We want to add a battery-powered spraying drone to our range: a folding aircraft that carries 70 litres of crop spray, for contractors who drive from farm to farm. We already sell these people motors, castings and battery packs, so this is our own parts business going one step further. Plan on 30,000 a year. Factory cost should stay under about 3,000 dollars without the pack. We run casting, moulding, pressing, machining, tube and welding shops, a toolroom and a board line. Suppliers nearby do forging, extrusion, composites, hollow plastics, rubber, springs, sheet metal, gears, plating and the usual catalogue parts.

Folded, it has to sit between the wheel arches of a pickup: 1.3 m long, 1.0 m wide, 1.1 m high at most. Two people lift it down, so 60 kg with the pack in. One person then gets it ready without tools, and it must notice if an arm isn't locked. It takes our 52 V, 30 Ah pack: 368 mm wide, 150 mm deep, 274 mm high, 11.7 kg, lowered in from above onto a blade plug. One pack has to spray out one full tank in a five-minute flight. We need at least 25 litres a minute in total, and the operator should be able to choose between fine and coarse drops.

It works at night too, follows the ground and keeps clear of wires and trees by itself. It gets covered in pesticide and fertiliser, is hosed down every evening, and flies in anything up to 40 °C. Pilots will put it down hard with a full tank, so count on a 2 g landing. A dealer must be able to change a blade, a motor or its electronics with hand tools and no soldering iron.

## Design

**Lifting 130 kg out of a 1.3 m box**

The brief's limits add up to the main load case. 60 kg of aircraft and 70 kg of spray make 130 kg, or 1,275 N of lift. Two loads follow for the structure: full thrust, which I take as twice hover because the motor's peak torque is twice its rating, and a 2 g landing on two of the four leg ends, 130 × 9.81 × 2 / 2 = 1.3 kN each.

I want the largest discs that fold into the box. Four 62 inch rotors (1,574 mm) have 7.8 m² of disc, and the ideal hover power is 10.4 kW. Six 48 inch rotors would have 7.0 m² and need 11.0 kW, with half as many hinges, motors and controllers again. The cost aim settles it: four. The price is that the aircraft can't stay up on three. Do you accept that, or want six?

Each rotor lifts 320 N at 130 kg. At a figure of merit near 0.75 that takes about 3.5 kW of shaft power, and at an estimated 1,700 rpm 19.5 N·m. A direct-drive outrunner, 155 × 16 mm and 65 rpm/V, is rated for 20 N·m and peaks at 40. A geared motor would be lighter in copper but adds a gearbox that has to survive fertiliser. Two sealed 6004 bearings carry the shaft, with a shoulder between their outer rings for the lift. The blades hang in a clamp that teeters 5° each way on an 8 mm bolt, so uneven lift across the disc doesn't bend the shaft.

Blades are the part where cost bites: eight per aircraft, 240,000 a year. Laid-up carbon is lighter, but moulded PA6-GF30 costs less. The root section is 14 mm thick, too much for one shot, so a 4.6 mm spar is moulded first and the skin over it.

**Arms that must pass each other**

The blades fold back along 820 mm arms. The fold pivots of the front and rear pairs are 632 mm apart, so arms folded in one plane would collide. I set the front pivots 181 mm higher and lean all fold axes forward by 7.5°. The front arms then fold rearward and rise, and the rear arms fold forward and drop. Arms that fold straight down would need legs taller than the box allows.

Each folded motor lies 811 mm from its pivot along the aircraft, so the length is 2 × 811 − 632 + 2 × 94 = 1,178 mm. Spread, front and rear motors stand 1,588 mm apart, barely more than a rotor's diameter. The front pair's 55 mm of extra height helps.

In hover the arm bends its hinge with 320 N × 0.82 m = 262 N·m. Two plates, 59 mm apart between their middles, take that as 4.4 kN each in their own plane, and twice as much at full thrust. I forge them from 6061-T6 and pin each to the beam with four 8 mm dowels, because bolts in clearance holes would creep. The arm is a carbon tube, 54 × 2 mm. At the mouth of its root casting it sees 320 × 728 / 4,096 = 57 MPa in hover and 114 MPa at full thrust. The same tube in aluminium weighs 0.3 kg more per arm.

The lock is an over-centre lever that pulls the arm onto a stop. An eccentric catch pin sets its pull to 2 kN, which acts 28 mm from the pivot: 56 N·m. The rotor's torque, up to 40 N·m, presses the arm onto the same stop. The shut link lies 5° past centre. A proximity switch watches each lever's jaw, but it can't hold a lever that shakes open in flight. So a 5 mm ball-lock pin, released by thumb, goes through the shut lever and its link. Its play lets the lever turn 2°, and dead centre is 4.4° away.

Folded, the same pin goes through the upper hinge plate into the arm's root. With only the hinge's friction to hold it, an arm could swing out and hit somebody as the aircraft is lifted down. A rear arm weighs roughly 6.5 kg, with its centre some 0.7 m out. If the aircraft tips onto its side, that makes 45 N·m, which is 1.7 kN on a pin 26 mm from the pivot, or 87 MPa of shear in a solid pin; a ball-lock pin is hollow, so its rated load must be checked.

The frame is two extruded cross beams, 56 × 52 mm, and two side beams of 25 × 45 mm. A single casting would be about 0.8 m long and need a very large die. Sawn and jig-drilled extrusions need only cheap tools. Arm roots, leg sockets, motor mounts and rotor forks are small enough for ordinary dies, and I die cast them in A380, with their stresses still to be worked out.

The skids are bent 28 × 2 mm tube in cast sockets. The foot stands 83 mm out from the leg's top, so a hard landing gives 1,275 × 0.083 = 106 N·m there, or 107 MPa in the tube.

**Pack, tank and drops**

The pack drops in ahead of the tank on two moulded rails, whose hooks go 3.5 mm deep over its ledges. The tank sits behind it on three load cells, with a pull-out pin at each. It is blow moulded in HDPE. Rotational moulding has cheaper tools, but its long cycle doesn't suit 30,000 a year. The sump tee, neck and seats are HDPE too, so they weld on and no screw pierces the wall.

A nozzle boom has to fold as well, and its drop size is fixed by the nozzle fitted. I hang a spinning disc under each rear motor instead, where speed sets the drops. Each has its own magnetically coupled pump, so no shaft seal meets the chemicals. A pump should give 16 l/min at 2.9 bar. The disc makes fine drops at 14,000 rpm up to 4 l/min. At 16 l/min it slows to 3,500 rpm and the drops are coarse.

**Power and wet electronics**

Spraying with a full tank draws about 320 A. That crosses a closed distribution case on the front beam, then a pair of AWG6 leads to each arm. Each speed controller sits on its arm, in the rotor's wash, with fins across the tube and a gasket under the lid. Supply and phases plug in with 8 mm bullets. At each fold 550 mm of loom lies between two foam bungs, and its slack winds up inside the tube when the arm spreads. The rear arms also carry a 10 mm spray hose.

A scanning radar stands on the nose, above fisheye cameras, and a second radar looks back from the tail. A 20 W floodlight hangs on the front crossbar. The compass goes in the tip of the nose, away from the power leads.

Assembly starts with beams and hinge plates, then legs and electronics. The arms are built complete on the bench and go on with one pivot bolt each, and a pin holds each one folded. The tank is lowered in with its pumps on, then come the covers and the pack. In service a blade comes off with its pin, and a motor with four screws, once the controller that covers its plugs is lifted off.

**Check against the brief**

- Tank: shaped for 70 litres, to be measured on the first mouldings.
- Folded size: 1.18 × 0.89 × 0.98 m against 1.3 × 1.0 × 1.1 m, met. The radar is the highest point.
- Mass: 52 kg with the pack is the budget against 60 kg, to be shown by adding up the parts.
- Pack: it fits as drawn, but its foot rim passes the distribution case's screws by about 1 mm, so the tolerances there must be added up before this is met.
- Five minutes per tank: hovering full would empty the pack in 30 / 320 h = 5.6 min. As the tank drains, the mean rotor current falls to about 0.6 of that, so a spraying flight needs some 17 Ah. To be tested.
- Flow: 32 l/min is what the two pumps are designed for, to be tested.
- Drop size: missed for fine drops at the full flow. Fine drops stop at 8 l/min in total, so a full tank of them takes nearly 9 minutes; emptying it in five means coarser drops. Those 9 minutes would take 17 × 8.75 / 5 = 30 Ah, the whole pack, so the flight board's software, not in the model yet, must limit fine-drop flights to 5 × 8 = 40 litres, and to five minutes in case the flow is set lower. Fine drops at 25 l/min would take seven discs instead of two: is 8 l/min enough for you?
- Readying without tools: the design needs none, but the hand force on the latches is to be tested. The foam blade holders and the four arm pins must come off before the arms swing, and each pin then goes into its lever. The front arms open first, as their folded blades lie over the rear arms' pins.
- Unlocked arm noticed: a switch on the frame at each arm, to be tested.
- Night work, ground and obstacles: equipment fitted, to be tested.
- Washing and chemicals: gaskets, boots and weep holes are in place, to be tested.
- 40 °C: to be tested. At 130 kg the motors run at their continuous rating with almost nothing spare; at the budgeted 122 kg they have about 8%. Both rest on estimates, so the heat of motors, controllers and pack in such air must be worked out before release.
- 2 g landing: straight down, the leg's tube sees 107 MPa, where 6061-T6 yields at 240. A sliding touchdown adds bending that is still to be calculated. The whole aircraft is to be drop tested.
- Dealer repairs: met. A blade has one pin and nut, a motor four screws and three plugs, its controller four screws and its plugs.
- 30,000 a year: every made part has a series process, but capacity isn't worked out: the blades alone take 480,000 shots.
- Cost: not costed; the parts list must be priced before release. Four rotors, moulded blades, sawn extrusions and small castings serve it.

There are three more weak spots, and all stay open. The switches don't see the pins, and a lever whose pin was forgotten is held only past centre. So the remote must ask the pilot to confirm all four pins before it arms the drives, which the model doesn't have yet, or each pin needs a switch. There is no stop button; the remote disarms the drives and the pack's switch cuts the supply. Do you want a button on the frame? And one pack feeds everything, so its failure ends the flight. A second would bring the aircraft to about 64 kg, over your 60: do you accept one?

I need your answer on these hazards and on fine drops before the design is released, because seven discs would change the whole spray system. Where five more would hang and how they would be fed is still to be worked out, and the model that follows has only the two.

design.py (build123d, millimetres) builds the pieces and their assembly, and ends with product, the parts list, where each made piece names the folder of its shop programs. Its other words: bodies: what moves as one, the first standing still; joins: how the copies of a body hold; joints: a tree, each at 0 in the pose drawn; stops: copies that meet at the end of a range; cables: drawn only; order: each copy with the way it comes from, and how far; show: about six seconds of the product at work; bends: pressed aside as the other moves; carries: the load of its use; yearly: how many are made in a year; spec: the ratings, loads, sizes and flows of such a product; drives: what moves each axis; tools: tool points with their payload; balances: it walks, flies, swims or balances; harnesses: wires and cables with their ends, holds and runs, cut to length; tolerances: datums, sizes and fits that matter, by piece. Part 1 of 5:

FILE: design.py
"""Folding agricultural spraying quadcopter: 70 litre tank, four 62 inch rotors. It stands folded, nose toward -Y."""
import contextlib
import functools
import math
from collections import defaultdict

from build123d import *


DRAFT, CAST_DRAFT, BORE_DRAFT, FORGE_DRAFT, ROOT_DRAFT = 1.0, 2.0, 0.6, 5.0, 3.0
WALL, CAST_WALL, STOCK = 2.5, 3.0, 0.3
SHUT_OFF = 3.0  # lean of the faces on which a mould's halves shut
CORNER_R, RIB_R = 1.2, 0.6  # inside corners of mouldings: between walls, and at the roots of thin ribs
PITCH = {3: 0.5, 4: 0.7, 5: 0.8, 6: 1.0, 8: 1.25, 10: 1.5}
CLEAR = {3: 3.4, 4: 4.5, 5: 5.5, 6: 6.6, 8: 9.0}
UP, DOWN = (0, 0, 1), (0, 0, -1)
SIDES, HANDS = (1, -1), (("right", 1), ("left", -1))

# Frame. Each cross beam is drawn about the line through its two fold pivots, and lies on the -Y side of it.
CANT = 7.5  # the fold axes lean forward, so that the front arms stow high and the rear arms low
FRONT_PIVOT, REAR_PIVOT = (0, -264, 655), (0, 368, 474)
PIVOT_X = 281
BEAM_Y, BEAM_W, BEAM_H, BEAM_WALL, BEAM_BACK, BEAM_HALF = -42, 56, 52, 4, 5, 222
BEAM_IN, BEAM_OUT = BEAM_Y + BEAM_W / 2, BEAM_Y - BEAM_W / 2
BEAM_WINDOW_X, BEAM_WINDOW = 72, (62, 40, 8)  # cable windows: length, height, corner
SIDE_X, SIDE_W, SIDE_H, SIDE_WALL, SIDE_FLANGE = 205, 25, 45, 2, 4
BRACKET_T, BRACKET_WEB, BRACKET_L = 4, 5, 78
BRACKET_SCREWS = [(sx * 5.5, sz * 13) for sx in SIDES for sz in SIDES]
CHEEK_BOLTS_Y, CLOSE_HOLE, JOINT_SLEEVE_D = (18, 66), 6.1, 10  # the M6 bolts clamp the cheeks on steel sleeves, which bear in reamed holes of the side beam
PLATE_T = 7
PLATE_BOLTS = [(x, y) for x in (122, 154) for y in (-62, -23)]
PLATE_EDGE, PLATE_NOTCH_R = BEAM_IN + 5, 16  # the plate's neck bends in its plane: it is solid, and overhangs the beam up to the corner bracket
DOWEL_ROWS = {138: (-60, -25), 208: (-54, -38)}  # the outer pair stands in the middle of that neck
DOWELS, DOWEL_D, DOWEL_L = [(x, y) for x, row in DOWEL_ROWS.items() for y in row], 8, 14  # they take the arm's moment into the beam: 3 kN each in hover, 6 kN at full thrust
DOWEL_POSITION = 0.05  # zone of the dowels' holes in beams and plates, which are reamed through jig-ground bushes and gauged
PIN_PRESS, LEAD_IN = 0.03, 0.5  # interference of pins in aluminium, and the chamfer of their holes

# Fold and latch, about the pivot: X along the folded arm, Y toward the latch
STOWED, SPREAD = 4.5, 126
PIVOT_D, BUSH_D, ROOT_HALF, DECK_R = 10, 12, 25, 26
BUSH_L, BUSH_PROUD, DECK_GAP, PIVOT_SLEEVE = 12, 0.7, 33, (12.2, 15, 33.5)  # the bushes pilot the washers and the sleeve, which carries the bolt's clamp from deck to deck
PIVOT_WASHER = (10.5, 25, 4)  # under the nut, so that the bolt's ground shank fills both plates
CATCH, CATCH_D = (-82, -8), 10
CATCH_THROW, CATCH_SET = 0.8, 296  # the pin is eccentric on its screws: turned with a rod, it sets the shut latch to 2 kN
LINK_EYE, LINK_L, LINK_T, LATCH_PIN_D = (36, 40), 67, 3, 6
LINK_OPEN, LINK_BACK, LINK_CLEAR, LEVER_OPEN = 160, 2, 40, 229
PAST_CENTRE = 5  # the shut link lies 2.8 past the catch pin's line, and must stretch 0.23 more to come back
# Each arm has one ball-lock pin: folded, it goes through the upper plate into the root; spread, through the shut lever and its link
ARM_PIN_AT, ARM_PIN_GRIP, ARM_PIN_OUT = (25, -8), 20, 30  # drawn out so far, it has left the plate too
LINK_PIN_AT, ARM_PIN_HOLES = (57, -3), (5.2, 5.5)  # holes in plate and lever, and in root and link
STOP_AT, STOP_L, STOP_D = (24, 33), 20, 14
TUBE_D, TUBE_WALL, TUBE_FROM, SOCKET_END, ROOT_BOLT_X = 54, 2, 42, 92, 74
ARM_L, FRONT_ROLL, REAR_ROLL = 820, 3, 2.5
HOLDER_X, HOLDER_T, HOLDER_AWAY = 190, 20, 1400
BUNG_T, BUNG_BORE, BEAM_BUNG_X, TUBE_BUNG_X, BUNG_Y = 12, 14.5, 176, 410, BEAM_Y - (BEAM_BACK - BEAM_WALL) / 2
FOLD_LOOM_L = 550  # from bung to bung; when the arm is spread, the slack winds up inside its tube

# Motor, about the point where its shaft meets the axis of the arm: X outward, Z up the shaft
MOUNT_X, MOUNT_HALF, MOUNT_FLOOR, MOUNT_TOP = (-66, 42), 33, -34, 66
MOUNT_BOLTS_X, BASE_SCREW_R = (-44, 14), 67
PHASE_X, PHASE_WINDOW = -40, (19, 32, 4)
SHAFT_D, BEARING_D, BEARING_W, BEARINGS_Z = 20, 42, 12, (52, 82)  # 6004, sealed, with C3 play as both rings sit tight
SHAFT_FIT, SEAT_FIT, BELL_FIT = SHAFT_D + 0.006, BEARING_D - 0.03, SHAFT_D - 0.03  # k5, N7, and the bell's press fit
STATOR_D, STATOR_BORE, STATOR_H, STATOR_Z, SLOTS, MAGNETS = 155, 116, 16, 82, 36, 42
BELL_D, BELL_Z, BELL_TOP = 166, 102, 112
FAN_D, FAN_TOP, FAN_VANES, FAN_SCREW_R = 188, 114, 32, 72
FORK_SCREWS = [(sx * 35, sy * 13) for sx in SIDES for sy in SIDES]
TEETER_Z, TEETER_D, HUB_HALF, TEETER = 177, 8, 17, 5
CHEEK_OUT = HUB_HALF + 7
PIVOT_BOLT, TEETER_BOLT = (PIVOT_D, 85, BEAM_H + 2 * PLATE_T + PIVOT_WASHER[2]), (TEETER_D, 60, 2 * CHEEK_OUT)  # size, length, grip
BOLT_PLAY, BOLT_RUN_IN = 0.04, 1.5
BLADE_Z, BLADE_PIN_Y, BLADE_PIN_D, EYE_D, EYE_T, JAW_T = 161, 55, 14, 50, 18, 9
BLADE_L, CONING, BLADE_TOE, ROTOR_STOW = 732, 3.3, 2.4, 2.0
# Station, chord, thickness, pitch angle. The section is 12% thick, with its mass forward: flutter and divergence lie above 3000 rpm
BLADE_ROWS = [(14, 36, 14, 0), (34, 42, 14, 0), (60, 56, 13, 6), (100, 74, 12.5, 14), (150, 84, 12, 17), (220, 88, 11.5, 15), (300, 86, 10.5, 13),
              (400, 79, 9, 11), (500, 69, 7.5, 9), (600, 58, 6, 8), (680, 47, 4.5, 7), (BLADE_L, 32, 3, 6)]
BLADE_EDGE = 0.9  # blade and spar keep this thickness up to their rounded trailing edges, so that these fill
# The blade is solid, but too thick for one shot: a spar of the same nylon is moulded first, and the skin over it
SPAR_T, SPAR_SPAN, SPAR_EYE_D, SPAR_HUB_D, EYE_WEB = 4.6, (0.06, 0.7), 40, 20, 13
SPAR_ROWS = [(station, chord, min(thickness - 3.3, SPAR_T), pitch, SPAR_SPAN) for station, chord, thickness, pitch in BLADE_ROWS[:-2]]
ESC_X, ESC_L, ESC_W, ESC_Z = -235, 180, 76, 48
ESC_SCREWS = [(sx * 82, sy * 31) for sx in SIDES for sy in SIDES]
ESC_BOARD, ESC_BOARD_T, ESC_BOARD_HOLES = (140, 64), 2, [(sx * 40, sy * 27.5) for sx in SIDES for sy in SIDES]
SUPPLY_X, PHASES_X, POLE_PITCH, POLE_L, POLE_HOLE = -54, 58, 10, 14, 6.2  # the sockets for the leads, under the board
LEAD_WINDOW_X, LEAD_WINDOW = 62, (36, 34, 8)  # in heat sink and tube
CAPACITOR_BOARD, POST_H, POST_HOLE, LINK_POSTS = (110, 47), 6, 2.7, [(s * 44.5, y) for s in SIDES for y in (8.4, 2.8)]
SEAL_T, SEAL_GAP = 1, 0.8  # the flat gaskets under the lids, free and squeezed
CAP_SCREWS = [(s * 20, 23) for s in SIDES]

# Atomizer, in the motor's frame
STALK_END, STALK_SCREWS = -214, [(sx * 24, sy * 20) for sx in SIDES for sy in SIDES]
FEED_PLATE_R, FEED_PLATE_H, STALK_FLANGE = 42, 4.5, 4
FEED_HOSE, BARB_D, CLAMP_W, CLAMP_IN = (9, 14), 10, 6, 3  # polyurethane hose for 10 bar, stretched over its barbs and clamped
ARM_HOSE_D, ELBOW_D, ELBOW_MOUTH = 10, 16, 24
SHROUD_Z, DISC_D, FEED_X, HOSE_X, FEED_HOSE_L, GUIDE_Z = -270, 92, 35, 53, 92, -78

# Landing gear: each skid lies in one plane, which leans in
SKID_D, SKID_WALL, SKID_BEND, SKID_X, SPLAY = 28, 2, 60, 283, 7.4
# Y, height in that plane, and the hand of the bend about that centre; the first and last are the tube's ends
SKID_PATH = [(-294, 572, 0), (-333, SKID_BEND, 1), (-150, 18, -1), (325, 18, -1), (480, SKID_BEND, 1), (426, 396, 0)]
SOCKET_DEPTH, LEG_SCREW, CROSSBAR_D, CROSSBAR_DOWN, TEE_ANGLE, TEE_SEAT, TEE_SCREW = 55, 35, 20, (214, 164), 82.7, 36, 50
TEE_EARS = [(23, 27), (23, -24)]
LAMP_CLAMP_X, LAMP_DROP = 17, 22

# Nose
RADAR_Y, RADAR_Z, RADAR_D, RADAR_BASE_H, RADAR_H = -372, 779, 118, 35, 196
RTK_AT = (186, -313, 783)
HATCH_SEAM, SEAM = [(180, 560), (176, 710), (121, 714), (81, 740)], 0.5
NOSE_RIM = [(62, 597), (112, 612), (195, 625), (300, 625)]  # X and Z of the covers' lower edge
HOOD_PULL = 25
PANEL_SEAM = [(91, -385), (91, -277), (158, -270)]  # the shoulders' panels are one moulding with the middle, and their seam is a groove
INTAKE, INTAKE_RAMP = [(48.5, 662), (94, 716), (78.5, 725), (48, 677)], ((0.37, -0.87, 0.32), (93, -449.5, 716))
CHIN_FIN, CHIN_FIN_Z = (45, 85, -424.5, -422), 572
BAR_Y, BAR_Z = -446, 759
# Facets: outward normal and a point on each; every one is mirrored about the centre plane
FACE = [((0.16, -0.94, -0.31), (168, -420, 665)), ((0.17, -0.5, 0.85), (150, -433, 706)), ((0.03, 0, 1), (0, -300, 778)), ((0.86, -0.49, -0.13), (224, -362, 670)),
        ((0.72, -0.42, 0.55), (191, -429, 703)), ((1, -0.03, 0.03), (227, -340, 700)), ((0.8, -0.03, 0.6), (226, -320, 742)), ((0, 1, 0), (0, -200, 0)), (DOWN, (0, 0, 540))]
BEAK = [((0, -0.81, 0.59), (0, -496, 678)), ((0, -0.885, -0.465), (0, -496, 678)), ((0.62, -0.76, -0.2), (46, -496, 678)), ((0.5, -0.25, 0.83), (83, -454, 736)),
        ((0.57, -0.8, 0.21), (43, -496, 678)), ((0, -0.1, 1), (0, -454, 736)), ((0, 1, 0), (0, -385, 0)), (DOWN, (0, 0, 550)), ((1, 0, 0), (135, 0, 0))]
BROW = [(UP, (0, 0, RADAR_Z)), ((0, -1, 0), (0, BAR_Y, 0)), ((1, -0.03, 0.05), (94, -440, 750)), ((0.6, -0.02, 0.8), (92, -440, 770)), ((0, -0.3, 1), (0, -446, 775)),
        ((0.9, 0.25, 0.4), (92, -415, 765)), ((0, 1, 0), (0, -290, 0)), (DOWN, (0, 0, 712))]
EAR = [((0.5, -0.86, -0.15), (224, -363, 668)), ((1, -0.04, 0.04), (256, -340, 650)), ((0.05, -0.13, 1), (240, -345, 668)), ((0, 1, 0), (0, -300, 0)), (DOWN, (0, 0, 560)),
       ((0, -1, 0), (0, -372, 0))]
CHIN = [((0, -1, -0.35), (0, -428, 580)), ((1, 0, -0.1), (84, 0, 580)), ((0, 1, -0.1), (0, -345, 580)), (DOWN, (0, 0, 563)), ((0.6, -0.6, -0.55), (70, -415, 570)), (UP, (0, 0, 640))]
HOOD_POSTS = [(s * 100, -30) for s in SIDES]  # on the front beam
HOOD_POST_L, HATCH_POST_L, HATCH_POSTS = 85, 75, [(s * 168, 19) for s in SIDES]
RADAR_SCREW, MAST_T = 32.5, 10
MAST_BOLTS = [(s * RADAR_SCREW, y) for s in SIDES for y in (-55, -22)]  # through the front beam
TRAY_SCREWS = [(s * 46, BEAM_Y) for s in SIDES]
ROD_AT, CHIN_CAMERA_Y, CHIN_Z, LENS_X, FILL_LAMP_X = (161, -360, 615), -402, 563, 85, 38
CASE_SIZE, CASE_H, CASE_LIFT, CASE_SCREWS, LID_SCREWS = (216, 88), 28, 20, [(0, s * 14) for s in SIDES], [(-102, 0), (0, 8), (102, 0)]
PLUG_ROW, PLUG_WINDOW, COLLAR_H = 32, (192, 16, 4), 5  # the lid's two windows over the sockets
COMPASS_AT, COMPASS_H = (0, -442, NOSE_RIM[0][1]), 8  # in the tip of the nose, 170 from the nearest power lead
NOSE_BOARD, NOSE_BOARD_X, NOSE_BOARD_Z, DAMPER_H = (88, 76), 51, 15, 8
NOSE_BOARD_HOLES = [(sx * 39, sy * 17) for sx in SIDES for sy in SIDES]
POWER_BOARD, POWER_BOARD_T, POWER_SPACER, POWER_DROP = (96, 126), 4, 7, 7
POWER_BOARD_HOLES = [(s * 14, y) for s in SIDES for y in (18, -10)]
STUD_X, STUDS_Y = 28, (12, -8, -32, -52)  # plus and minus of a front arm, then of a rear arm
POWER_STUDS = [(s * STUD_X, y) for s in SIDES for y in STUDS_Y]
POWER_HALF, POWER_Y, POWER_RIM, GLAND_AT, GLAND_W = 110, (-69, 68), 56, (-41, 42), 26  # the case, and the notches for the side looms
POWER_LID_SCREWS = [(s * x, y) for s in SIDES for x, y in ((115, 55), (115, -15), (60, -74))]
SOCKET_HALF, SOCKET_EAR, SOCKET_SCREWS = 42, 5, [(s * 55, y) for s in SIDES for y in (40, 56)]
SNOUT_Y, SNOUT, SNOUT_END, CABLE_SEAL_T = 48, (22, 24, 4), -27, 5
# Sockets: reference, series and place on the board, and the nets of their pins
MOTOR_BUS, PAYLOAD_BUS = ["GND", "MOT_H", "MOT_L"], ["GND", "PAY_H", "PAY_L"]
FEED, LINK, RADAR_BUS = (["+52V_AUX", *PAYLOAD_BUS], ["+12V", *PAYLOAD_BUS], ["+12V_RADAR", *PAYLOAD_BUS])
FLIGHT_FEED = ["+52V_FLIGHT", *MOTOR_BUS, "GND"]
SENSOR_RAIL = {1: "+12V_R", -1: "+12V_L"}
SENSOR_BUS, FRONT_LOCK, REAR_LOCK = ({s: [SENSOR_RAIL[s], *nets] for s in SIDES} for nets in (PAYLOAD_BUS, ["GND", "LOCK_F"], ["GND", "LOCK_R"]))
SIDE_SENSORS = {s: 3 * SENSOR_BUS[s] + REAR_LOCK[s] + ["GND"] for s in SIDES}
FLIGHT_SOCKETS = {"J1": ("XH", (-27, 32.5), LINK), "J2": ("PH", (-13.5, 32.5), FLIGHT_FEED), "J3": ("PH", (-1, 32.5), RADAR_BUS), "J4": ("GH", (10, 32), SENSOR_BUS[1]),
                  "J5": ("GH", (37, -33), FRONT_LOCK[1]), "J6": ("GH", (-30, -33), [SENSOR_RAIL[1], "GND", "VIDEO_P", "VIDEO_N"]), "J7": ("PHD", (21, -32.5), SIDE_SENSORS[1]),
                  "J8": ("U.FL", (-39, 26), ["RTK_L", "GND"]), "J9": ("U.FL", (38, 26), ["RTK_R", "GND"]), "J10": ("U.FL", (-16, -31), ["RADIO_L", "GND"]),
                  "J11": ("U.FL", (-4, -31), ["RADIO_R", "GND"]), "J12": ("GH", (20, 32), SENSOR_BUS[1])}
SPRAY_SOCKETS = {"J1": ("XH", (27, 32.5), LINK), "J2": ("XA", (8, 32.5), FEED), "J3": ("XH", (0, -32.5), ["+12V_LAMP", "LAMP"]), "J5": ("GH", (-37, -33), FRONT_LOCK[-1]),
                 "J7": ("PHD", (-21, -32.5), SIDE_SENSORS[-1])}
# Where each socket's cable passes its seal, and how wide; an aerial's lead leaves its plug sideways, and rises beside it
COAX_ROW, WAY_D = 37.5, {"U.FL": 1.2, "PHD": 8.5}
CABLE_WAYS = {(board, ref): ((s * NOSE_BOARD_X + x, math.copysign(COAX_ROW, y) if series == "U.FL" else y), WAY_D.get(series, 3.6))
              for board, s, sockets in (("Flight", 1, FLIGHT_SOCKETS), ("Spray", -1, SPRAY_SOCKETS)) for ref, (series, (x, y), _) in sockets.items()}
SOCKET_PINS = [(s * (18 + 5.8 * i), 44 + 5.8 * j) for s in SIDES for i in range(3) for j in range(-2, 3)]
DRIVE_SOCKET, ARM_SOCKET, FEED_SOCKET, BUS_SOCKET = (10, -46), (9, 3), (0, 54), (0, 41)  # on the power board
SENSOR_X, SENSOR_BLOCK, SENSOR_SCREW, SENSOR_ENDS = 215, 12, 8, (-16, 44)
TAIL_SCREW_X, TAIL_RADAR_SCREW_X = 74, 52

TANK_WALL, TANK_SEAT, TAIL_SEAT, SUMP_Z, TANK_FRONT = 4, 612, 536.1, 215, -33
NECK_Y, NECK_D, NECK_PITCH, NECK_THREAD, NECK_TOP, NECK_L, CAP_D, CAP_SKIRT = 290, 196, 5, 24, 861, 34, 232, 22
NECK_MOUTH, NECK_WALL, CAP_BORE = 174, 5.5, NECK_D - 1.082 * NECK_PITCH  # the gasket is pressed in behind the cap's thread, and lies with its whole width on the neck's flange
GAUGE_HOLE, GROMMET_LIP = 25, 2.5
GAUGE_AT, TANK_DRAFT = (0, 42, 791), 0.02  # the draft is a slope, away from the centre plane
TANK_TOP = [((TANK_DRAFT, 0, 1), (0, 0, 818)), ((1, 0, 0), (246, 0, 0)), ((0.72, 0, 0.7), (192, 0, 814)), ((TANK_DRAFT, -0.6, 0.8), (0, 130, 818)), ((TANK_DRAFT, -1, 0), (0, -26, 0)),
            ((0.92, -0.38, 0), (246, 90, 0)), ((0.6, -0.55, 0.58), (165, 130, 814)), ((TANK_DRAFT, 1, 0), (0, 452, 0)), ((0.7, 0.7, 0), (246, 405, 0)), ((TANK_DRAFT, 0.7, 0.7), (0, 420, 818)),
            ((0.9, 0, -0.44), (246, 0, 650)), ((TANK_DRAFT, 0, -1), (SIDE_X, 0, TANK_SEAT))]
TANK_WAIST = [((1, 0, 0), (181, 0, 0)), ((TANK_DRAFT, -1, 0), (0, TANK_FRONT, 0)), ((0.8, -0.6, 0), (181, 45, 0)), ((TANK_DRAFT, 1, 0), (0, 285, 0)), ((0.7, 0.7, 0), (181, 225, 0)),
              ((0.96, 0.1, -0.24), (181, 45, 380)), ((0.64, 0.24, -0.73), (169, 45, 326)), ((TANK_DRAFT, 0.6, -0.8), (0, 285, 360)), ((TANK_DRAFT, 0, -1), (0, 0, 262)), (UP, (0, 0, 665))]
TANK_SUMP = [((1, 0, -0.2), (120, 0, 278)), ((TANK_DRAFT, -1, 0), (0, TANK_FRONT + 5, 0)), ((0.75, -0.65, -0.1), (120, 20, 278)), ((TANK_DRAFT, 0.8, -0.6), (0, 130, 215)), ((TANK_DRAFT, 0, -1), (0, 0, SUMP_Z)), (UP, (0, 0, 380))]
TANK_TAIL = [((1, 0, 0), (150, 0, 0)), ((TANK_DRAFT, 1, 0), (0, 444, 0)), ((TANK_DRAFT, 0, -1), (0, 0, TAIL_SEAT)), ((0, -1, 0), (0, 180, 0)), (UP, (0, 0, 680))]
PUMP_Y, PUMP_Z, UNION_D, UNION_PITCH, UNION_L, GASKET_T, PUMP_LEAN, PUMP_SCREW_R, OUTLET_Z = 5, 160, 40, 2, 12, 3, 55, 31, 78
METER_Z, METER_SCREW_X = 428, 35
CLIPS, CLIP_AXIS = [(s * 57, z) for s in SIDES for z in (385, 290)] + [(-57, 630)], 5.2
CELL_H, CELL_BODY, CELL_BALL, CELL_SCREW, CELL_PAD, SEAT_T = 14, 9, 4.5, 21, 13, 4
TANK_PIN_D, TANK_PIN_Z, SEAT_HALF = 5, 8.5, 16  # the pin lies so far above the ball
BATTERY_Y, BATTERY_Z, BATTERY_HALF, BATTERY_EDGE = (-195, -45), (478, 752), 184, 5
RAIL_Y, RAIL_BOLT, SLEEVE_D = -120, 10, 7
HOOK, HOOK_Z = 3.5, 728  # the rails' hooks lie so deep over square ledges in the battery's sides

FRONT = Location(FRONT_PIVOT, (CANT, 0, 0))
REAR = Location(REAR_PIVOT, (CANT, 0, 180))
AVIONICS = FRONT * Location((0, BEAM_OUT, CASE_LIFT), (90, 0, 0))
POWER = FRONT * Plane((0, BEAM_IN + POWER_SPACER, -POWER_DROP), x_dir=(-1, 0, 0), z_dir=(0, 1, 0)).location


# ---------------------------------------------------------------- features

def ring_of(arcs):
    """A face from corners (start, middle or None, end), joined by straight lines."""
    edges = []
    for (start, middle, end), following in zip(arcs, arcs[1:] + arcs[:1]):
        if middle is not None:
            edges.append(Edge.make_three_point_arc(start, middle, end))
        if (following[0] - end).length > 1e-5:
            edges.append(Edge.make_line(end, following[0]))
    return Face(Wire(edges))


def outline(corners, inset=0.0):
    """A sketch from corners (x, y) or (x, y, radius), drawn in by inset."""
    if sum(a[0] * b[1] - a[1] * b[0] for a, b in zip(corners, corners[1:] + corners[:1])) < 0:
        corners = corners[::-1]
    arcs = []
    for before, here, after in zip(corners[-1:] + corners[:-1], corners, corners[1:] + corners[:1]):
        at = Vector(*here[:2])
        come, go = (at - Vector(*before[:2])).normalized(), (Vector(*after[:2]) - at).normalized()
        turn = math.atan2(come.cross(go).Z, come.dot(go))
        inward = Vector(-come.Y - go.Y, come.X + go.X).normalized()
        at += inward * inset / math.cos(turn / 2)
        if len(here) == 2:
            arcs.append((at, None, at))
            continue
        radius = math.copysign(max(here[2] - inset * math.copysign(1, turn), 0.3), turn)
        run = radius * math.tan(turn / 2)
        arcs.append((at - come * run, at + inward * radius * (1 / math.cos(turn / 2) - 1), at + go * run))
    return ring_of(arcs)


def rect(x0, x1, y0, y1, radius=0):
    return [(x, y, radius) if radius else (x, y) for x, y in ((x0, y0), (x1, y0), (x1, y1), (x0, y1))]


def centred(length, width, radius=0):
    return rect(-length / 2, length / 2, -width / 2, width / 2, radius)


def both_ways(corners, axis=0):
    """Half an outline and its mirror image."""
    return corners + [tuple(-v if k == axis else v for k, v in enumerate(c)) for c in corners[::-1] if c[axis]]


def polar(radius, angle, about=(0, 0)):
    return about[0] + radius * math.cos(math.radians(angle)), about[1] + radius * math.sin(math.radians(angle))


def around(count, radius, first=0):
    return [polar(radius, first + 360 * k / count) for k in range(count)]


def slope(angle):
    return math.tan(math.radians(angle))


def prism(corners, z0, z1, draft=0.0, on=Plane.XY, inset=0.0):
    """A sketch extruded from z0 to z1, narrowing by the draft as it goes."""
    first = outline(corners, inset).moved(Location((0, 0, z0)))
    if not draft:
        return Solid.extrude(first, (0, 0, z1 - z0)).moved(on.location)
    last = outline(corners, inset + abs(z1 - z0) * slope(draft)).moved(Location((0, 0, z1)))
    return Solid.make_loft([first.outer_wire(), last.outer_wire()], ruled=True).moved(on.location)


def peg(at, d, z0, z1, draft=0.0, on=Plane.XY):
    """A round of diameter d at z0 that narrows toward z1."""
    base, height = Plane((*at, z0), x_dir=(1, 0, 0), z_dir=UP if z1 > z0 else DOWN), abs(z1 - z0)
    solid = Solid.make_cone(d / 2, d / 2 - height * slope(draft), height, base) if draft else Solid.make_cylinder(d / 2, height, base)
    return solid.moved(on.location)


def turned(profile, on=Plane.XY):
    """A profile of (radius, z) revolved about Z."""
    return Solid.revolve(outline(profile).moved(Plane.XZ.location), 360, Axis.Z).moved(on.location)


def sleeve(bore, d, z0, z1, on=Plane.XY):
    return turned(rect(bore / 2, d / 2, z0, z1), on)


def join(*solids):
    add(list(solids))


def cut(*solids):
    add(list(solids), mode=Mode.SUBTRACT)


def keep(solid):
    add(solid, mode=Mode.INTERSECT)


def inside_corners(part, least=45):
    """The hollow edges of a piece at which its faces turn by that angle or more."""
    beside = defaultdict(list)
    for face in part.faces():
        for edge in face.edges():
            beside[edge].append(face)
    normals = {edge: [face.normal_at(edge @ 0.5) for face in faces] for edge, faces in beside.items() if len(faces) == 2}
    return [edge for edge, (one, other) in normals.items() if one.get_angle(other) > least and one.cross(other).dot(edge % 0.5) < 0]


def at_height(edges, z):
    return [edge for edge in edges if all(abs((edge @ t).Z - z) < 0.01 for t in (0, 0.5, 1))]


def rounded_end(solid, radius, end=0):
    """A block with its lowest edges rounded, or with end -1 its highest."""
    return solid.fillet(radius, solid.edges().group_by(Axis.Z)[end])


def gate_land(at, out, size):
    """A small flat on which the gate is trimmed flush."""
    return prism(centred(*size), 0, -1.4, on=Plane(Vector(at), x_dir=Vector(UP).cross(Vector(out)), z_dir=out))


def hole(at, along, d, depth, **more):
    return {"at": list(at), "along": list(along), "d": d, "depth": depth, **more}


def tapped(at, along, size, depth):
    return hole(at, along, round(size - PITCH[size], 2), depth + 3 * PITCH[size], tap=size, tap_depth=depth)


def reamed(at, along, d, depth, lead_in=0.0):
    return hole(at, along, round(d - 0.2, 1), depth, ream=d, **({"countersink": round(d + 2 * lead_in, 1)} if lead_in else {}))


def drill(holes):
    """Drilled, tapped and reamed holes, each with its drill point."""
    tools = []
    for h in holes:
        r, depth = h.get("ream", h["d"]) / 2, h["depth"]
        mouth = [(h["tap"] / 2, 0), (h["tap"] / 2, h["tap_depth"]), (r, h["tap_depth"])] if "tap" in h else [(r, 0)]
        if "countersink" in h:
            mouth = [(h["countersink"] / 2, 0), (r, h["countersink"] / 2 - r)]
        tools.append(turned([(0, 0), *mouth, (r, depth), (0, depth + 0.6 * r)], Plane(tuple(h["at"]), z_dir=tuple(h["along"]))))
    cut(*tools)


def faceted(facets, radius, inset=0.0):
    """The block that the facets and their mirror images bound, with rounded edges."""
    block = Solid.make_box(3000, 3000, 3000, Plane((-1500, -1500, -1500)))
    for (nx, ny, nz), (x, y, z) in facets:
        for s in SIDES if nx else (1,):
            block = block.split(Plane((s * x, y, z), z_dir=(s * nx, ny, nz)).offset(-radius), Keep.BOTTOM)
    return block.solid().offset_3d(None, radius - inset, kind=Kind.ARC)


def point(frame, *at):
    return (frame * Location(at)).position


def way(frame, *along):
    return point(frame, *along) - frame.position


def mirrored(piece, about=Plane.YZ):
    with BuildPart() as other:
        mirror(piece, about)
    return other.part


FRONT_VIEW = Plane((0, 0, 0), x_dir=(1, 0, 0), z_dir=(0, -1, 0))  # sketches in X and Z, extruded toward -Y
SIDE_VIEW = Plane.YZ  # sketches in Y and Z, extruded along X


def barrel(corners, half, draft, on=Plane.XY, middle=0.0):
    """A sketch extruded both ways from the parting, with draft."""
    return [prism(corners, middle, middle + s * half, draft, on) for s in SIDES]


def sector(r0, r1, angle, span, web, radius):
    """The corners of a window between two spokes of width web."""
    inner, outer = (span / 2 - math.degrees(math.asin(web / 2 / r)) for r in (r0, r1))
    return [(*polar(r, angle + a), radius) for r, a in ((r0, -inner), (r1, -outer), (r1, 0), (r1, outer), (r0, inner))]


def spun(solid, count, first=0.0):
    return [solid.rotate(Axis.Z, first + 360 * k / count) for k in range(count)]


def lofted(sections, inset=0.0):
    return Solid.make_loft([outline(corners, inset).moved(Location((0, 0, z))).outer_wire() for corners, z in sections], ruled=True)


def facing(at, z_dir, x_dir=None):
    return Plane(Vector(at), x_dir=x_dir, z_dir=Vector(z_dir)).location


# ---------------------------------------------------------------- standard parts

SOCKET_HEAD = {3: (5.5, 2.5), 4: (7, 3), 5: (8.5, 4), 6: (10, 5)}  # head, key
BUTTON_HEAD = {4: (7.6, 2.2, 2.5), 5: (9.5, 2.75, 3)}  # head, height, key
PAN_HEAD = {2.9: (5.5, 2.4), 3.5: (6.6, 2.9)}
LOCK_NUT = {3: (5.5, 2.4, 4), 4: (7, 3.2, 5), 5: (8, 4.7, 6.2), 6: (10, 5.2, 7), 8: (13, 6.8, 9.2), 10: (16, 8.4, 11.4)}  # flats, hexagon, height


def hexagon(flats):
    return around(6, flats / math.sqrt(3))


def make_cap_screw(d, length):
    head, key = SOCKET_HEAD[d]
    with BuildPart() as screw:
        join(turned([(0, -length), (0.4 * d, -length), (d / 2, 0.1 * d - length), (d / 2, 0), (head / 2, 0), (head / 2, 0.9 * d), (0.45 * head, d), (0, d)]))
        cut(prism(hexagon(key), d / 2, d))
    return screw.part


def make_button_screw(d, length):
    head, height, key = BUTTON_HEAD[d]
    with BuildPart() as screw:
        join(turned([(0, -length), (0.4 * d, -length), (d / 2, 0.1 * d - length), (d / 2, 0), (head / 2, 0), (0.46 * head, 0.4 * height), (0.22 * head, height), (0, height)]))
        cut(prism(hexagon(key), 0.3 * height, height))
    return screw.part


def make_tapping_screw(d, length):
    head, height = PAN_HEAD[d]
    with BuildPart() as screw:
        join(turned([(0, -length), (0.1 * d, -length), (d / 2, 0.8 * d - length), (d / 2, 0), (head / 2, 0), (head / 2, 0.55 * height), (head / 3, height), (0, height)]))
        cut(prism(centred(d, 0.7), height / 2, height), prism(centred(0.7, d), height / 2, height))
    return screw.part


def bolt_blank(d, length, grip, stock=0.0):
    """A hinge bolt as headed: its ground shank runs nearly the whole grip."""
    tip, shank, head = d / 2 - 0.325 * PITCH[d], (d - BOLT_PLAY + stock) / 2, LOCK_NUT[d][0] / math.sqrt(3)
    return [(0, -length), (tip - 0.6, -length), (tip, 0.6 - length), (tip, 3 - grip), (shank, 4 - grip), (shank, 0), (head, 0), (head, 0.65 * d), (0, 0.65 * d)]


def hinge_bolt(d, length, grip):
    with BuildPart() as bolt:
        join(turned(bolt_blank(d, length, grip)), turned([(0, -length), (d / 2 - 1, -length), (d / 2, 1 - length), (d / 2, BOLT_RUN_IN - grip), (0, BOLT_RUN_IN - grip)]))
        split(bisect_by=Plane.XY, keep=Keep.BOTTOM)
        join(prism(hexagon(LOCK_NUT[d][0]), 0, 0.65 * d))
    return bolt.part


def make_pivot_bolt():
    return hinge_bolt(*PIVOT_BOLT)


def make_teeter_bolt():
    return hinge_bolt(*TEETER_BOLT)


def make_lock_nut(d):
    flats, body, height = LOCK_NUT[d]
    with BuildPart() as nut:
        join(prism(hexagon(flats), 0, body), peg((0, 0), 0.93 * flats, body, height, 15))
        cut(peg((0, 0), d, 0, height))
    return nut.part


def make_ring(bore, d, height):
    with BuildPart() as ring:
        with BuildSketch():
            Circle(d / 2)
            Circle(bore / 2, mode=Mode.SUBTRACT)
        extrude(amount=height)
    return ring.part


def make_flanged_bush(bore, length, flange):
    with BuildPart() as bush:
        join(turned([(bore / 2 + 0.03, -length), (bore / 2 + 0.7, -length), (bore / 2 + 1, 0.5 - length), (bore / 2 + 1, 0), (flange / 2, 0), (flange / 2, 1), (bore / 2 + 0.03, 1)]))
    return bush.part


def make_post(length):
    """Hexagon stand-off M4, male and female."""
    with BuildPart() as post:
        join(prism(hexagon(8), 0, length), peg((0, 0), 4, 0, -5))
        cut(peg((0, 0), 4, length, length - 10))
    return post.part


def make_rubber_buffer():
    with BuildPart() as buffer:
        join(turned([(0, -5), (2, -5), (2, 0), (7.5, 0), (7.5, 25, 1.5), (0, 25)]))
    return buffer.part


def make_circlip():
    with BuildPart() as clip:
        join(sleeve(SHAFT_D - 1, 24.5, 0, 1.2), *[peg((12, s * 3.5), 4.6, 0, 1.2) for s in SIDES])
        cut(prism(rect(0, 20, -1, 1), 0, 1.2), *[peg((12, s * 3.5), 2, 0, 1.2) for s in SIDES])
    return clip.part


def make_o_ring(bore, cord):
    with BuildPart() as ring:
        Torus((bore + cord) / 2, cord / 2)
    return ring.part


def bare_board(size, holes, thickness=1.6):
    with BuildPart() as board:
        with BuildSketch():
            Rectangle(*size)
            for at, d in holes:
                with Locations(at):
                    Circle(d / 2, mode=Mode.SUBTRACT)
        extrude(amount=thickness)
    return board.part


def flat_gasket(plan, opening, holes=()):
    with BuildPart() as gasket:
        join(prism(plan, 0, SEAL_T))
        cut(prism(opening, 0, SEAL_T), *[peg(at, d, 0, SEAL_T) for at, d in holes])
    return gasket.part


# ---------------------------------------------------------------- frame

BEAM_SECTION = rect(BEAM_OUT, BEAM_IN, -BEAM_H / 2, BEAM_H / 2)
BEAM_HOLLOW = rect(BEAM_OUT + BEAM_WALL, BEAM_IN - BEAM_BACK, BEAM_WALL - BEAM_H / 2, BEAM_H / 2 - BEAM_WALL)
SIDE_FROM, SIDE_TO = (point(beam, 0, BEAM_IN + BRACKET_WEB, 0) for beam in (FRONT, REAR))
SIDE_L = (SIDE_TO - SIDE_FROM).length
SIDE_FALL = math.degrees(math.asin((SIDE_FROM.Z - SIDE_TO.Z) / SIDE_L))
SIDE = Location(SIDE_FROM, (-SIDE_FALL, 0, 0))  # a side beam runs along its Y
TAIL_CELL = REAR * Location((0, BEAM_Y, BEAM_H / 2), (0, 0, 90))
CELL_Y = (point(SIDE, 0, 0, SIDE_H / 2 + CELL_H).Z + CELL_PAD + SEAT_T - TANK_SEAT) / math.sin(math.radians(SIDE_FALL))
MITRE = SIDE_FALL + CANT
CHEEK_BOLTS = [(y, (BRACKET_WEB - y) * slope(MITRE)) for y in CHEEK_BOLTS_Y]
SIDE_HOLLOW = (SIDE_W - 2 * SIDE_WALL, SIDE_H - 2 * SIDE_FLANGE)


def along_side(y):
    """How far along a side beam its axis reaches this Y."""
    return (y - SIDE_FROM.Y) / math.cos(math.radians(SIDE_FALL))


def bracket_place(beam, x):
    return beam * Location((x, BEAM_IN, 0), (0, 0 if beam is FRONT else 180, 0))


def outer_face_tap(x, z, size):
    return tapped((x, BEAM_OUT, z), (0, 1, 0), size, BEAM_WALL + 2.5)


RAIL_Z = point(SIDE, 0, along_side(RAIL_Y), 0).Z
BEAM_HOLES = ([hole((s * x, y, BEAM_H / 2), DOWN, CLEAR[6], BEAM_H + 1) for s in SIDES for x, y in PLATE_BOLTS]
              + [tapped((s * SIDE_X + x, BEAM_IN, z), (0, -1, 0), 5, BEAM_BACK + 2) for s in SIDES for x, z in BRACKET_SCREWS]
              + [reamed((s * x, y, t * BEAM_H / 2), (0, 0, -t), DOWEL_D + 0.05, BEAM_WALL + 3) for s in SIDES for t in SIDES for x, y in DOWELS]
              + [outer_face_tap(s * SENSOR_X, t * SENSOR_SCREW, 3) for s in SIDES for t in SIDES])
FRONT_BEAM_HOLES = (BEAM_HOLES + [outer_face_tap(x, z, 4) for x, z in HATCH_POSTS + CASE_SCREWS]
                    + [tapped((*at, BEAM_H / 2), DOWN, 4, BEAM_WALL + 2.5) for at in HOOD_POSTS] + [tapped((*at, -BEAM_H / 2), UP, 4, BEAM_WALL + 3) for at in TRAY_SCREWS]
                    + [tapped((x, BEAM_IN, y - POWER_DROP), (0, -1, 0), 4, BEAM_BACK + 2) for x, y in POWER_BOARD_HOLES]
                    + [hole((*at, BEAM_H / 2), DOWN, CLEAR[4], BEAM_H + 1) for at in MAST_BOLTS])
REAR_BEAM_HOLES = (BEAM_HOLES + [outer_face_tap(s * x, 0, 4) for s in SIDES for x in (TAIL_SCREW_X, TAIL_RADAR_SCREW_X)]
                   + [tapped((s * CELL_SCREW, BEAM_Y, BEAM_H / 2), DOWN, 4, BEAM_WALL + 2) for s in SIDES])
SIDE_BEAM_HOLES = ([reamed(point(SIDE.inverse() * bracket_place(beam, 0), 0, y, z) + (SIDE_W / 2, 0, 0), (-1, 0, 0), JOINT_SLEEVE_D, SIDE_W + 3) for beam in (FRONT, REAR) for y, z in CHEEK_BOLTS]
                   + [hole(point(SIDE.inverse(), SIDE_W / 2, RAIL_Y, RAIL_Z + s * RAIL_BOLT), (-1, 0, 0), SLEEVE_D + 0.2, SIDE_W + 1) for s in SIDES]
                   + [tapped((0, CELL_Y + s * CELL_SCREW, SIDE_H / 2), DOWN, 4, SIDE_FLANGE + 2) for s in SIDES])


def cross_beam(holes):
    with BuildPart() as beam:
        with BuildSketch(SIDE_VIEW):
            add(outline(BEAM_SECTION))
            add(outline(BEAM_HOLLOW), mode=Mode.SUBTRACT)
        extrude(amount=BEAM_HALF, both=True)
        with BuildSketch(FRONT_VIEW.offset(-BEAM_IN)):
            with Locations([(s * BEAM_WINDOW_X, 0) for s in SIDES]):
                RectangleRounded(*BEAM_WINDOW)
        extrude(amount=BEAM_BACK, mode=Mode.SUBTRACT)
        drill(holes)
    return beam.part


def make_front_beam():
    return cross_beam(FRONT_BEAM_HOLES)


def make_rear_beam():
    return cross_beam(REAR_BEAM_HOLES)


def make_side_beam():
    mitre = SIDE_H / 2 * slope(MITRE)
    with BuildPart() as beam:
        join(prism([(mitre, -SIDE_H / 2), (SIDE_L + mitre, -SIDE_H / 2), (SIDE_L - mitre, SIDE_H / 2), (-mitre, SIDE_H / 2)], -SIDE_W / 2, SIDE_W / 2, on=SIDE_VIEW))
        cut(prism(centred(*SIDE_HOLLOW), 50, -SIDE_L - 50, on=FRONT_VIEW))
        drill(SIDE_BEAM_HOLES)
    return beam.part


BRACKET_HALF, BRACKET_Z = SIDE_W / 2 + 0.15 + BRACKET_T, (-23, BEAM_H / 2 - 0.5)  # its top stays clear of the hinge plate
BRACKET_SECTION = both_ways([(BRACKET_HALF, 0), (BRACKET_HALF, BRACKET_L), (BRACKET_HALF - BRACKET_T + 1, BRACKET_L), (BRACKET_HALF - BRACKET_T, BRACKET_L - 1), (BRACKET_HALF - BRACKET_T, BRACKET_WEB)])
BRACKET_HOLES = ([hole((x, 0, z), (0, 1, 0), CLEAR[5], BRACKET_WEB + 1) for x, z in BRACKET_SCREWS]
                 + [hole((BRACKET_HALF, y, z), (-1, 0, 0), CLOSE_HOLE, 2 * BRACKET_HALF + 1) for y, z in CHEEK_BOLTS])


def make_corner_bracket():
    with BuildPart() as bracket:
        extrude(outline(BRACKET_SECTION), BRACKET_L, both=True)
        keep(prism([(y, z - y * slope(MITRE)) for y, z in rect(0, BRACKET_L, *BRACKET_Z)], -BRACKET_HALF, BRACKET_HALF, on=SIDE_VIEW))
        drill(BRACKET_HOLES)
    return bracket.part


def turned_by(at, angle):
    return tuple(Vector(*at).rotate(Axis.Z, angle))[:2]


CATCH_SCREW = polar(CATCH_THROW, CATCH_SET, CATCH)


def plate_holes(side):
    top = side * (BEAM_H / 2 + PLATE_T)
    return ([reamed((0, 0, top), (0, 0, -side), PIVOT_D, PLATE_T + 3, LEAD_IN), hole((*CATCH_SCREW, top), (0, 0, -side), 5.1, PLATE_T + 1),
             hole((*ARM_PIN_AT, top), (0, 0, -side), ARM_PIN_HOLES[0], PLATE_T + 1)]
            + [reamed((y, x - PIVOT_X, top), (0, 0, -side), DOWEL_D - PIN_PRESS, PLATE_T + 3, LEAD_IN) for x, y in DOWELS]
            + [hole((y, x - PIVOT_X, top), (0, 0, -side), CLEAR[6], PLATE_T + 1) for x, y in PLATE_BOLTS])


def make_hinge_plate_a(machined=True):
    """One cheek of an arm's fork, with a stop for each end of the fold."""
    inner, outer = BEAM_H / 2, BEAM_H / 2 + PLATE_T
    with BuildPart() as plate:
        join(prism([(-71, -169, 6), (PLATE_EDGE, -169, 6), (PLATE_EDGE, -48, PLATE_NOTCH_R), (38, -42, 9), (29, 21, 22), (-10, 30.5, 25), (-99, -6, 9), (-71, -36, 20)], inner, outer, FORGE_DRAFT))
        fillet(plate.edges().group_by(Axis.Z)[-1], 1.5)
        for pocket in ([(-74, -5, 3), (-17, 20, 4), (-17, -5, 4)], [(-68, -12, 3), (-18, -12, 4), (-18, -44, 4), (-56, -30, 4)], [(-11, -17, 3), (27, -17, 3), (27, -36, 3), (-11, -40, 3)],
                       rect(-53, -31, -159, -117, 5)):
            cut(prism(pocket, outer, outer - 3, 20))
        join(prism(centred(STOP_L, STOP_D, 3), inner, inner - 6, ROOT_DRAFT).moved(Pos(*STOP_AT)).rotate(Axis.Z, SPREAD))  # the rotor's torque and the latch press on this flat
        join(peg(turned_by((STOP_AT[0], -STOP_AT[1]), STOWED), STOP_D, inner, inner - 6, ROOT_DRAFT))
        if machined:
            drill(plate_holes(1))
    return plate.part


def make_hinge_plate_b(machined=True):
    return mirrored(make_hinge_plate_a(machined), Plane.XY)


def make_battery_rail():
    """Lies on the side beam's inner face; its ribs run in the battery's groove, its ledge carries it, and the hooks on its springy top lock it until a thumb pushes that aside."""
    foot, edge, side = BATTERY_Z[0] - RAIL_Z, HOOK_Z + 0.3 - RAIL_Z, SIDE_X - SIDE_W / 2 - BATTERY_HALF
    with BuildPart() as rail:
        join(prism(rect(-30, 30, foot - 22, edge + 40, 6), 0, 3, DRAFT))
        join(*[prism(rect(s * 20 - 1.6, s * 20 + 1.6, foot - 2, 45, 1.2), 2, 14, DRAFT) for s in SIDES])
        join(*[lofted([(rect(x - 1.4, x + 1.4, edge - 0.15, edge + 20), 2), (rect(x - 1.2, x + 1.2, edge, edge + 2), side + HOOK)]) for x in (-15, -5, 5, 15)])
        join(prism(rect(-26, 26, foot - 4, foot + 0.1, 1), 2, 32, BORE_DRAFT))
        join(*[lofted([(rect(x - 1.4, x + 1.4, foot - 20, foot - 2), 2), (rect(x - 1, x + 1, foot - 5, foot - 2), 30)]) for x in (-20, 0, 20)])
        fillet(inside_corners(rail.part), CORNER_R)
        cut(*[peg((0, s * RAIL_BOLT), CLEAR[5], 0, 3) for s in SIDES])
    return rail.part


def make_load_cell():
    with BuildPart() as cell:
        join(prism(centred(22, 54, 4), 0, 4), turned([(0, 4), (11, 4), (11, CELL_BODY, 1), (3, CELL_BODY), (3, CELL_H), (0, CELL_H)]))
        with Locations((0, 0, CELL_H)):
            Sphere(CELL_BALL)
        cut(*[peg((0, s * CELL_SCREW), CLEAR[4], 0, 4) for s in SIDES])
    return cell.part


def make_weighing_pad():
    """The load cell's swivel head, about the centre of the ball on which it is captive; the tank's pin goes through it with play, and bears only when the tank lifts."""
    with BuildPart() as pad:
        join(turned([(0, -1.5), (6, -1.5), (12, 4), (12, CELL_PAD - 1), (11, CELL_PAD), (0, CELL_PAD)]))
        Sphere(CELL_BALL + 0.02, mode=Mode.SUBTRACT)
        cut(peg((0, TANK_PIN_Z), TANK_PIN_D + 1.5, -SEAT_HALF, SEAT_HALF, on=SIDE_VIEW))
    return pad.part


def ball_lock_shank(grip):
    tip = -grip - 5
    return turned([(0, tip), (TANK_PIN_D / 2 - 0.8, tip), (TANK_PIN_D / 2, tip + 1), (TANK_PIN_D / 2, 0), (4, 0), (4, 10, 1), (2, 10), (2, 12, 0.5), (0, 12)])


def make_arm_pin():
    """Ball-lock pin, about the face of its knob; drawn with the button pressed and the balls in."""
    with BuildPart() as pin:
        join(ball_lock_shank(ARM_PIN_GRIP))
    return pin.part


def make_tank_pin():
    """Ball-lock pin, about the face of its knob; the button lets the two balls in."""
    tip = -2 * SEAT_HALF - 5
    with BuildPart() as pin:
        join(ball_lock_shank(2 * SEAT_HALF))
        with Locations([(s * (TANK_PIN_D / 2 - 0.4), 0, tip + 3.8) for s in SIDES]):
            Sphere(1)
    return pin.part


SENSOR_BLOCK_HOLES = ([hole((0, 0, SENSOR_BLOCK / 2), DOWN, 7, SENSOR_BLOCK + 5, tap=8, tap_depth=SENSOR_BLOCK + 2, pitch=1)]
                      + [hole((SENSOR_BLOCK / 2, s * SENSOR_SCREW, 0), (-1, 0, 0), CLEAR[3], SENSOR_BLOCK + 1) for s in SIDES])


def make_sensor_block():
    with BuildPart() as block:
        Box(SENSOR_BLOCK, 2 * SENSOR_BLOCK, SENSOR_BLOCK)
        drill(SENSOR_BLOCK_HOLES)
    return block.part


def make_lock_sensor():
    """Inductive switch, screwed in until it stands 2 from the jaw of the shut lever."""
    with BuildPart() as sensor:
        join(peg((0, 0), 8, *SENSOR_ENDS))
    return sensor.part


def make_sensor_nut():
    with BuildPart() as nut:
        join(prism(hexagon(11), 0, 3).rotate(Axis.Z, 30))
        cut(peg((0, 0), 8, 0, 3))
    return nut.part


# ---------------------------------------------------------------- landing gear

def skid_straights():
    """The straight runs of the skid's centre line, each from one bend to the next."""
    runs = []
    for (x0, y0, hand0), (x1, y1, hand1) in zip(SKID_PATH, SKID_PATH[1:]):
        span = Vector(x1 - x0, y1 - y0)
        left = span.normalized().rotate(Axis.Z, 90 - math.degrees(math.asin((hand1 - hand0) * SKID_BEND / span.length)))
        runs.append((Vector(x0, y0) - left * hand0 * SKID_BEND, Vector(x1, y1) - left * hand1 * SKID_BEND))
    return runs


def skid_place(side):
    return Plane((side * (SKID_X - 2), 0, SKID_D / 2), x_dir=(0, 1, 0), z_dir=(1, 0, side * slope(SPLAY))).location


def leg_top(end):
    """A leg's upper end in the skid's plane (0 front, 1 rear): Z up the leg, X square to that plane."""
    top, low = skid_straights()[0] if end == 0 else skid_straights()[-1][::-1]
    return facing(top, top - low, UP)

def make_skid():
    runs = skid_straights()
    with BuildPart() as skid:
        with BuildLine() as path:
            for k, (start, end) in enumerate(runs):
                Line(start, end)
                if k + 1 < len(runs):
                    TangentArc(end, runs[k + 1][0], tangent=end - start)
        with BuildSketch(Plane(leg_top(0))):
            Circle(SKID_D / 2)
            Circle(SKID_D / 2 - SKID_WALL, mode=Mode.SUBTRACT)
        sweep(path=path.line)
        cut(*[peg((0, -LEG_SCREW), CLEAR[4], -20, 20, on=FRONT_VIEW).moved(leg_top(end)) for end in (0, 1)])
    return skid.part


def socket_seat(end, side):
    """The underside of the lower hinge plate, seen from the leg socket, and the beam's side that it lies on."""
    beam = (FRONT, REAR)[end]
    return (skid_place(side) * leg_top(end)).inverse() * beam * Location((0, 0, -BEAM_H / 2 - PLATE_T)), side * (1, -1)[end]


SOCKET_FLANGE, SOCKET_R = 7, 18.5


def socket_holes(end, side):
    seat, hand = socket_seat(end, side)
    return ([hole(point(seat, hand * x, y, 0), way(seat, *DOWN), CLEAR[6], SOCKET_FLANGE + 1) for x, y in PLATE_BOLTS]
            + [hole((0, -SOCKET_R - 1, -LEG_SCREW), (0, 1, 0), CLEAR[4], 2 * SOCKET_R + 3)])


def socket_gate(end, side):
    """On the flange's inner edge, in the slant of the seat."""
    seat, hand = socket_seat(end, side)
    along = way(seat, *UP).cross(Vector(1, 0, 0))
    return Plane(point(seat, hand * 112, BEAM_Y, -1.2), x_dir=along, z_dir=(-side, 0, 0))


def leg_socket(end, side, machined=True):
    seat, hand = socket_seat(end, side)
    low, waist = SOCKET_R - (SOCKET_DEPTH - LEG_SCREW) * slope(DRAFT), SOCKET_R + LEG_SCREW * slope(DRAFT)
    flare = [(centred(2 * waist, 2 * waist, 16.5), 0), (rect(-side * 52, side * 21, -22, 22, 10), 62)]
    outer = hand * seat.inverse().position.X + 22
    flange = [(*tuple(point(seat, hand * x, y, 0))[:2], 6) for x, y in rect(113, outer, BEAM_OUT - 2, BEAM_IN + 2)]
    with BuildPart() as socket:
        join(prism(flange, 70, -20, DRAFT), prism(centred(16, 3), 0, -3, on=socket_gate(end, side)))
        keep(prism(centred(900, 900), 0, -SOCKET_FLANGE, on=Plane(seat)))
        join(lofted([(centred(2 * low, 2 * low, 16), -SOCKET_DEPTH)] + flare))
        cut(prism(centred(900, 900), 0, 200, on=Plane(seat)))
        cut(lofted(flare, CAST_WALL) & prism(centred(200, 200), CAST_WALL, 100))
        cut(peg((0, 0), SKID_D + 0.1, 0, -SOCKET_DEPTH, -BORE_DRAFT))
        if machined:
            drill(socket_holes(end, side))
    return socket.part


def make_front_socket_right():
    return leg_socket(0, 1)


def make_front_socket_left():
    return leg_socket(0, -1)


def make_rear_socket_right():
    return leg_socket(1, 1)


def make_rear_socket_left():
    return leg_socket(1, -1)


def tee_branch(d, start, end, draft=0.0):
    """Straight along X up to the crossbar's seat, then widening to one side by the leg's lean."""
    x, y = polar(TEE_SEAT, 90 - TEE_ANGLE)
    sections = [(rect(y - r, y + r + max(at - x + 1, 0) * slope(90 - TEE_ANGLE), -r, r, r - 0.05), at) for at in (start, x - 1, end) for r in [d / 2 + (at - x) * slope(draft)]]
    return lofted(sections).moved(SIDE_VIEW.location)


def tee_cores():
    """The bores for the leg, from each end, and for the crossbar with the clamp's slit."""
    return [peg((0, 0), SKID_D + 0.05, 0, s * 70, -BORE_DRAFT, FRONT_VIEW) for s in SIDES] + [
        tee_branch(CROSSBAR_D + 0.1, 2, 110, BORE_DRAFT) + prism(centred(90, 1.4), 6, 110, -BORE_DRAFT, SIDE_VIEW)]


TEE_HOLES = [hole((*polar(TEE_SCREW, 90 - TEE_ANGLE), 14), DOWN, CLEAR[4], 29)]
TEE_HALF, TEE_MOUTH = 32, 60


def make_crossbar_tee(machined=True):
    """Leg along Y, crossbar toward X; two screws draw the slit shut."""
    with BuildPart() as tee:
        join(peg((0, 0), SKID_D + 6, -TEE_HALF, TEE_HALF, on=FRONT_VIEW), tee_branch(CROSSBAR_D + 6, 0, TEE_MOUTH))
        join(*barrel([(8, -30), (28, -30, 5), (44, -4), (44, 15), (28, 34, 5), (8, 31)], 4, DRAFT))
        fillet([edge for edge in inside_corners(tee.part, 20) if edge.length > 5], CORNER_R)
        cut(*tee_cores())
        cut(*[peg(at, CLEAR[4], -5, 5) for at in TEE_EARS])
        if machined:
            drill(TEE_HOLES)
    return tee.part


def tee_point(end):
    return point(skid_place(1) * leg_top(end), 0, 0, -CROSSBAR_DOWN[end])


def crossbar_holes(end):
    return [hole((s * (tee_point(end).X - TEE_SCREW), 0, CROSSBAR_D / 2), DOWN, CLEAR[4], CROSSBAR_D + 1) for s in SIDES]


def crossbar_half(end):
    return math.floor(tee_point(end).X - TEE_SEAT)


def crossbar(end):
    with BuildPart() as bar:
        join(sleeve(CROSSBAR_D - 2 * SKID_WALL, CROSSBAR_D, -crossbar_half(end), crossbar_half(end), SIDE_VIEW))
        drill(crossbar_holes(end))
    return bar.part


def make_front_crossbar():
    return crossbar(0)


def make_rear_crossbar():
    return crossbar(1)


LAMP_CLAMP_SCREW = (4.5, 17, 0)
LAMP_CLAMP_HOLES = [hole(LAMP_CLAMP_SCREW, (-1, 0, 0), CLEAR[3], 10)]


def make_lamp_clamp(machined=True):
    with BuildPart() as clamp:
        join(*barrel(both_ways([(4.5, 23, 2), (4.5, 12.5, 1), (13, 8, 9), (13, -8, 9), (5, -13, 2), (5, -LAMP_DROP - 5, 4)]), 4, DRAFT))
        cut(*[peg((0, 0), CROSSBAR_D, 0, s * 4, -BORE_DRAFT) for s in SIDES], *barrel(rect(-0.7, 0.7, 5, 30), 4, -BORE_DRAFT))
        cut(*[peg((0, y), CLEAR[3], 0, s * 4, -BORE_DRAFT) for s in SIDES for y in (-LAMP_DROP, -15)])
        if machined:
            drill(LAMP_CLAMP_HOLES)
    return clamp.part


def make_floodlight():
    """About its two lugs; it shines toward -Y."""
    with BuildPart() as lamp:
        join(prism(rect(-44, 44, -50, -10, 7), -8, 20, on=FRONT_VIEW))
        cut(prism(rect(-39, 39, -46, -14, 4), 20, 16, on=FRONT_VIEW))
        join(*[prism(rect(x - 1, x + 1, -47, -7), -20, 8, on=FRONT_VIEW) for x in (-36, -30, -24, -4, 4, 24, 30, 36)])
        join(*[prism([(-7, -12), (7, -12), (5, 5, 4), (-5, 5, 4)], s * 6, s * (LAMP_CLAMP_X - 4), on=SIDE_VIEW) for s in SIDES])
        cut(peg((0, 0), 3, -20, 20, on=SIDE_VIEW))
    return lamp.part


def make_floodlight_lens():
    with BuildPart() as lens:
        join(*[turned([(0, 16), (5.6, 16), (5.6, 17.5), (3.5, 19.5, 3), (0, 20)], FRONT_VIEW.shift_origin((14.5 * k, 0, z))) for k in range(-2, 3) for z in (-23, -37)])
        join(*[prism(rect(-29, 29, z - 0.6, z + 0.6), 16, 16.6, on=FRONT_VIEW) for z in (-23, -37)], prism(rect(-0.6, 0.6, -37, -23), 16, 16.6, on=FRONT_VIEW))
    return lens.part


# ---------------------------------------------------------------- nose

def pedestal(side, inset):
    """The turret under an RTK antenna, faired into the shoulder."""
    x, y, z = RTK_AT
    top = outline(rect(side * x - 26, side * x + 26, y - 26, y + 27, 25.9), inset).moved(Location((0, 0, z - inset)))
    foot = outline(rect(side * (x - 3) - 32, side * (x - 3) + 32, y - 36, y + 62, 31.9), inset).moved(Location((0, 0, z - 62 - inset)))
    turret = Solid.make_loft([foot.outer_wire(), top.outer_wire()], ruled=True)
    return rounded_end(turret, CORNER_R, -1) if inset else turret


def screw_wells(inset):
    """Conical wells whose floors lie on the cover posts."""
    well = lambda depth: [(0, WALL - inset), (4.6 + inset * 0.7, WALL - inset, CORNER_R), (4.6 + inset * 1.1 + depth * 0.4, WALL + depth), (0, WALL + depth)]
    return ([turned(well(30), Plane(FRONT * Location((*at, BEAM_H / 2 + HOOD_POST_L)))) for at in HOOD_POSTS]
            + [turned(well(30), Plane(FRONT * Location((x, BEAM_Y - BEAM_W / 2 - HATCH_POST_L, z), (90, 0, 0)))) for x, z in HATCH_POSTS])


def intake(inset):
    """The ramp that leads the air down to a slit."""
    normal, at = INTAKE_RAMP
    return prism(INTAKE, 500, 430, DRAFT, FRONT_VIEW, -inset - 0.8).split(Plane(at, z_dir=normal).offset(-inset), Keep.TOP)


def groove(facet, start, end):
    """A V-groove on a facet, between two places in plan."""
    plane = Plane(facet[1], z_dir=facet[0])
    a, b = (plane.intersect(Axis((*at, 0), UP)) for at in (start, end))
    return prism([(-0.6, 0), (0.4, 1), (0.4, -1)], 0, (b - a).length, on=Plane(a, x_dir=plane.z_dir, z_dir=b - a))


def both_sides(solids):
    return solids + [solid.mirror(Plane.YZ) for solid in solids]
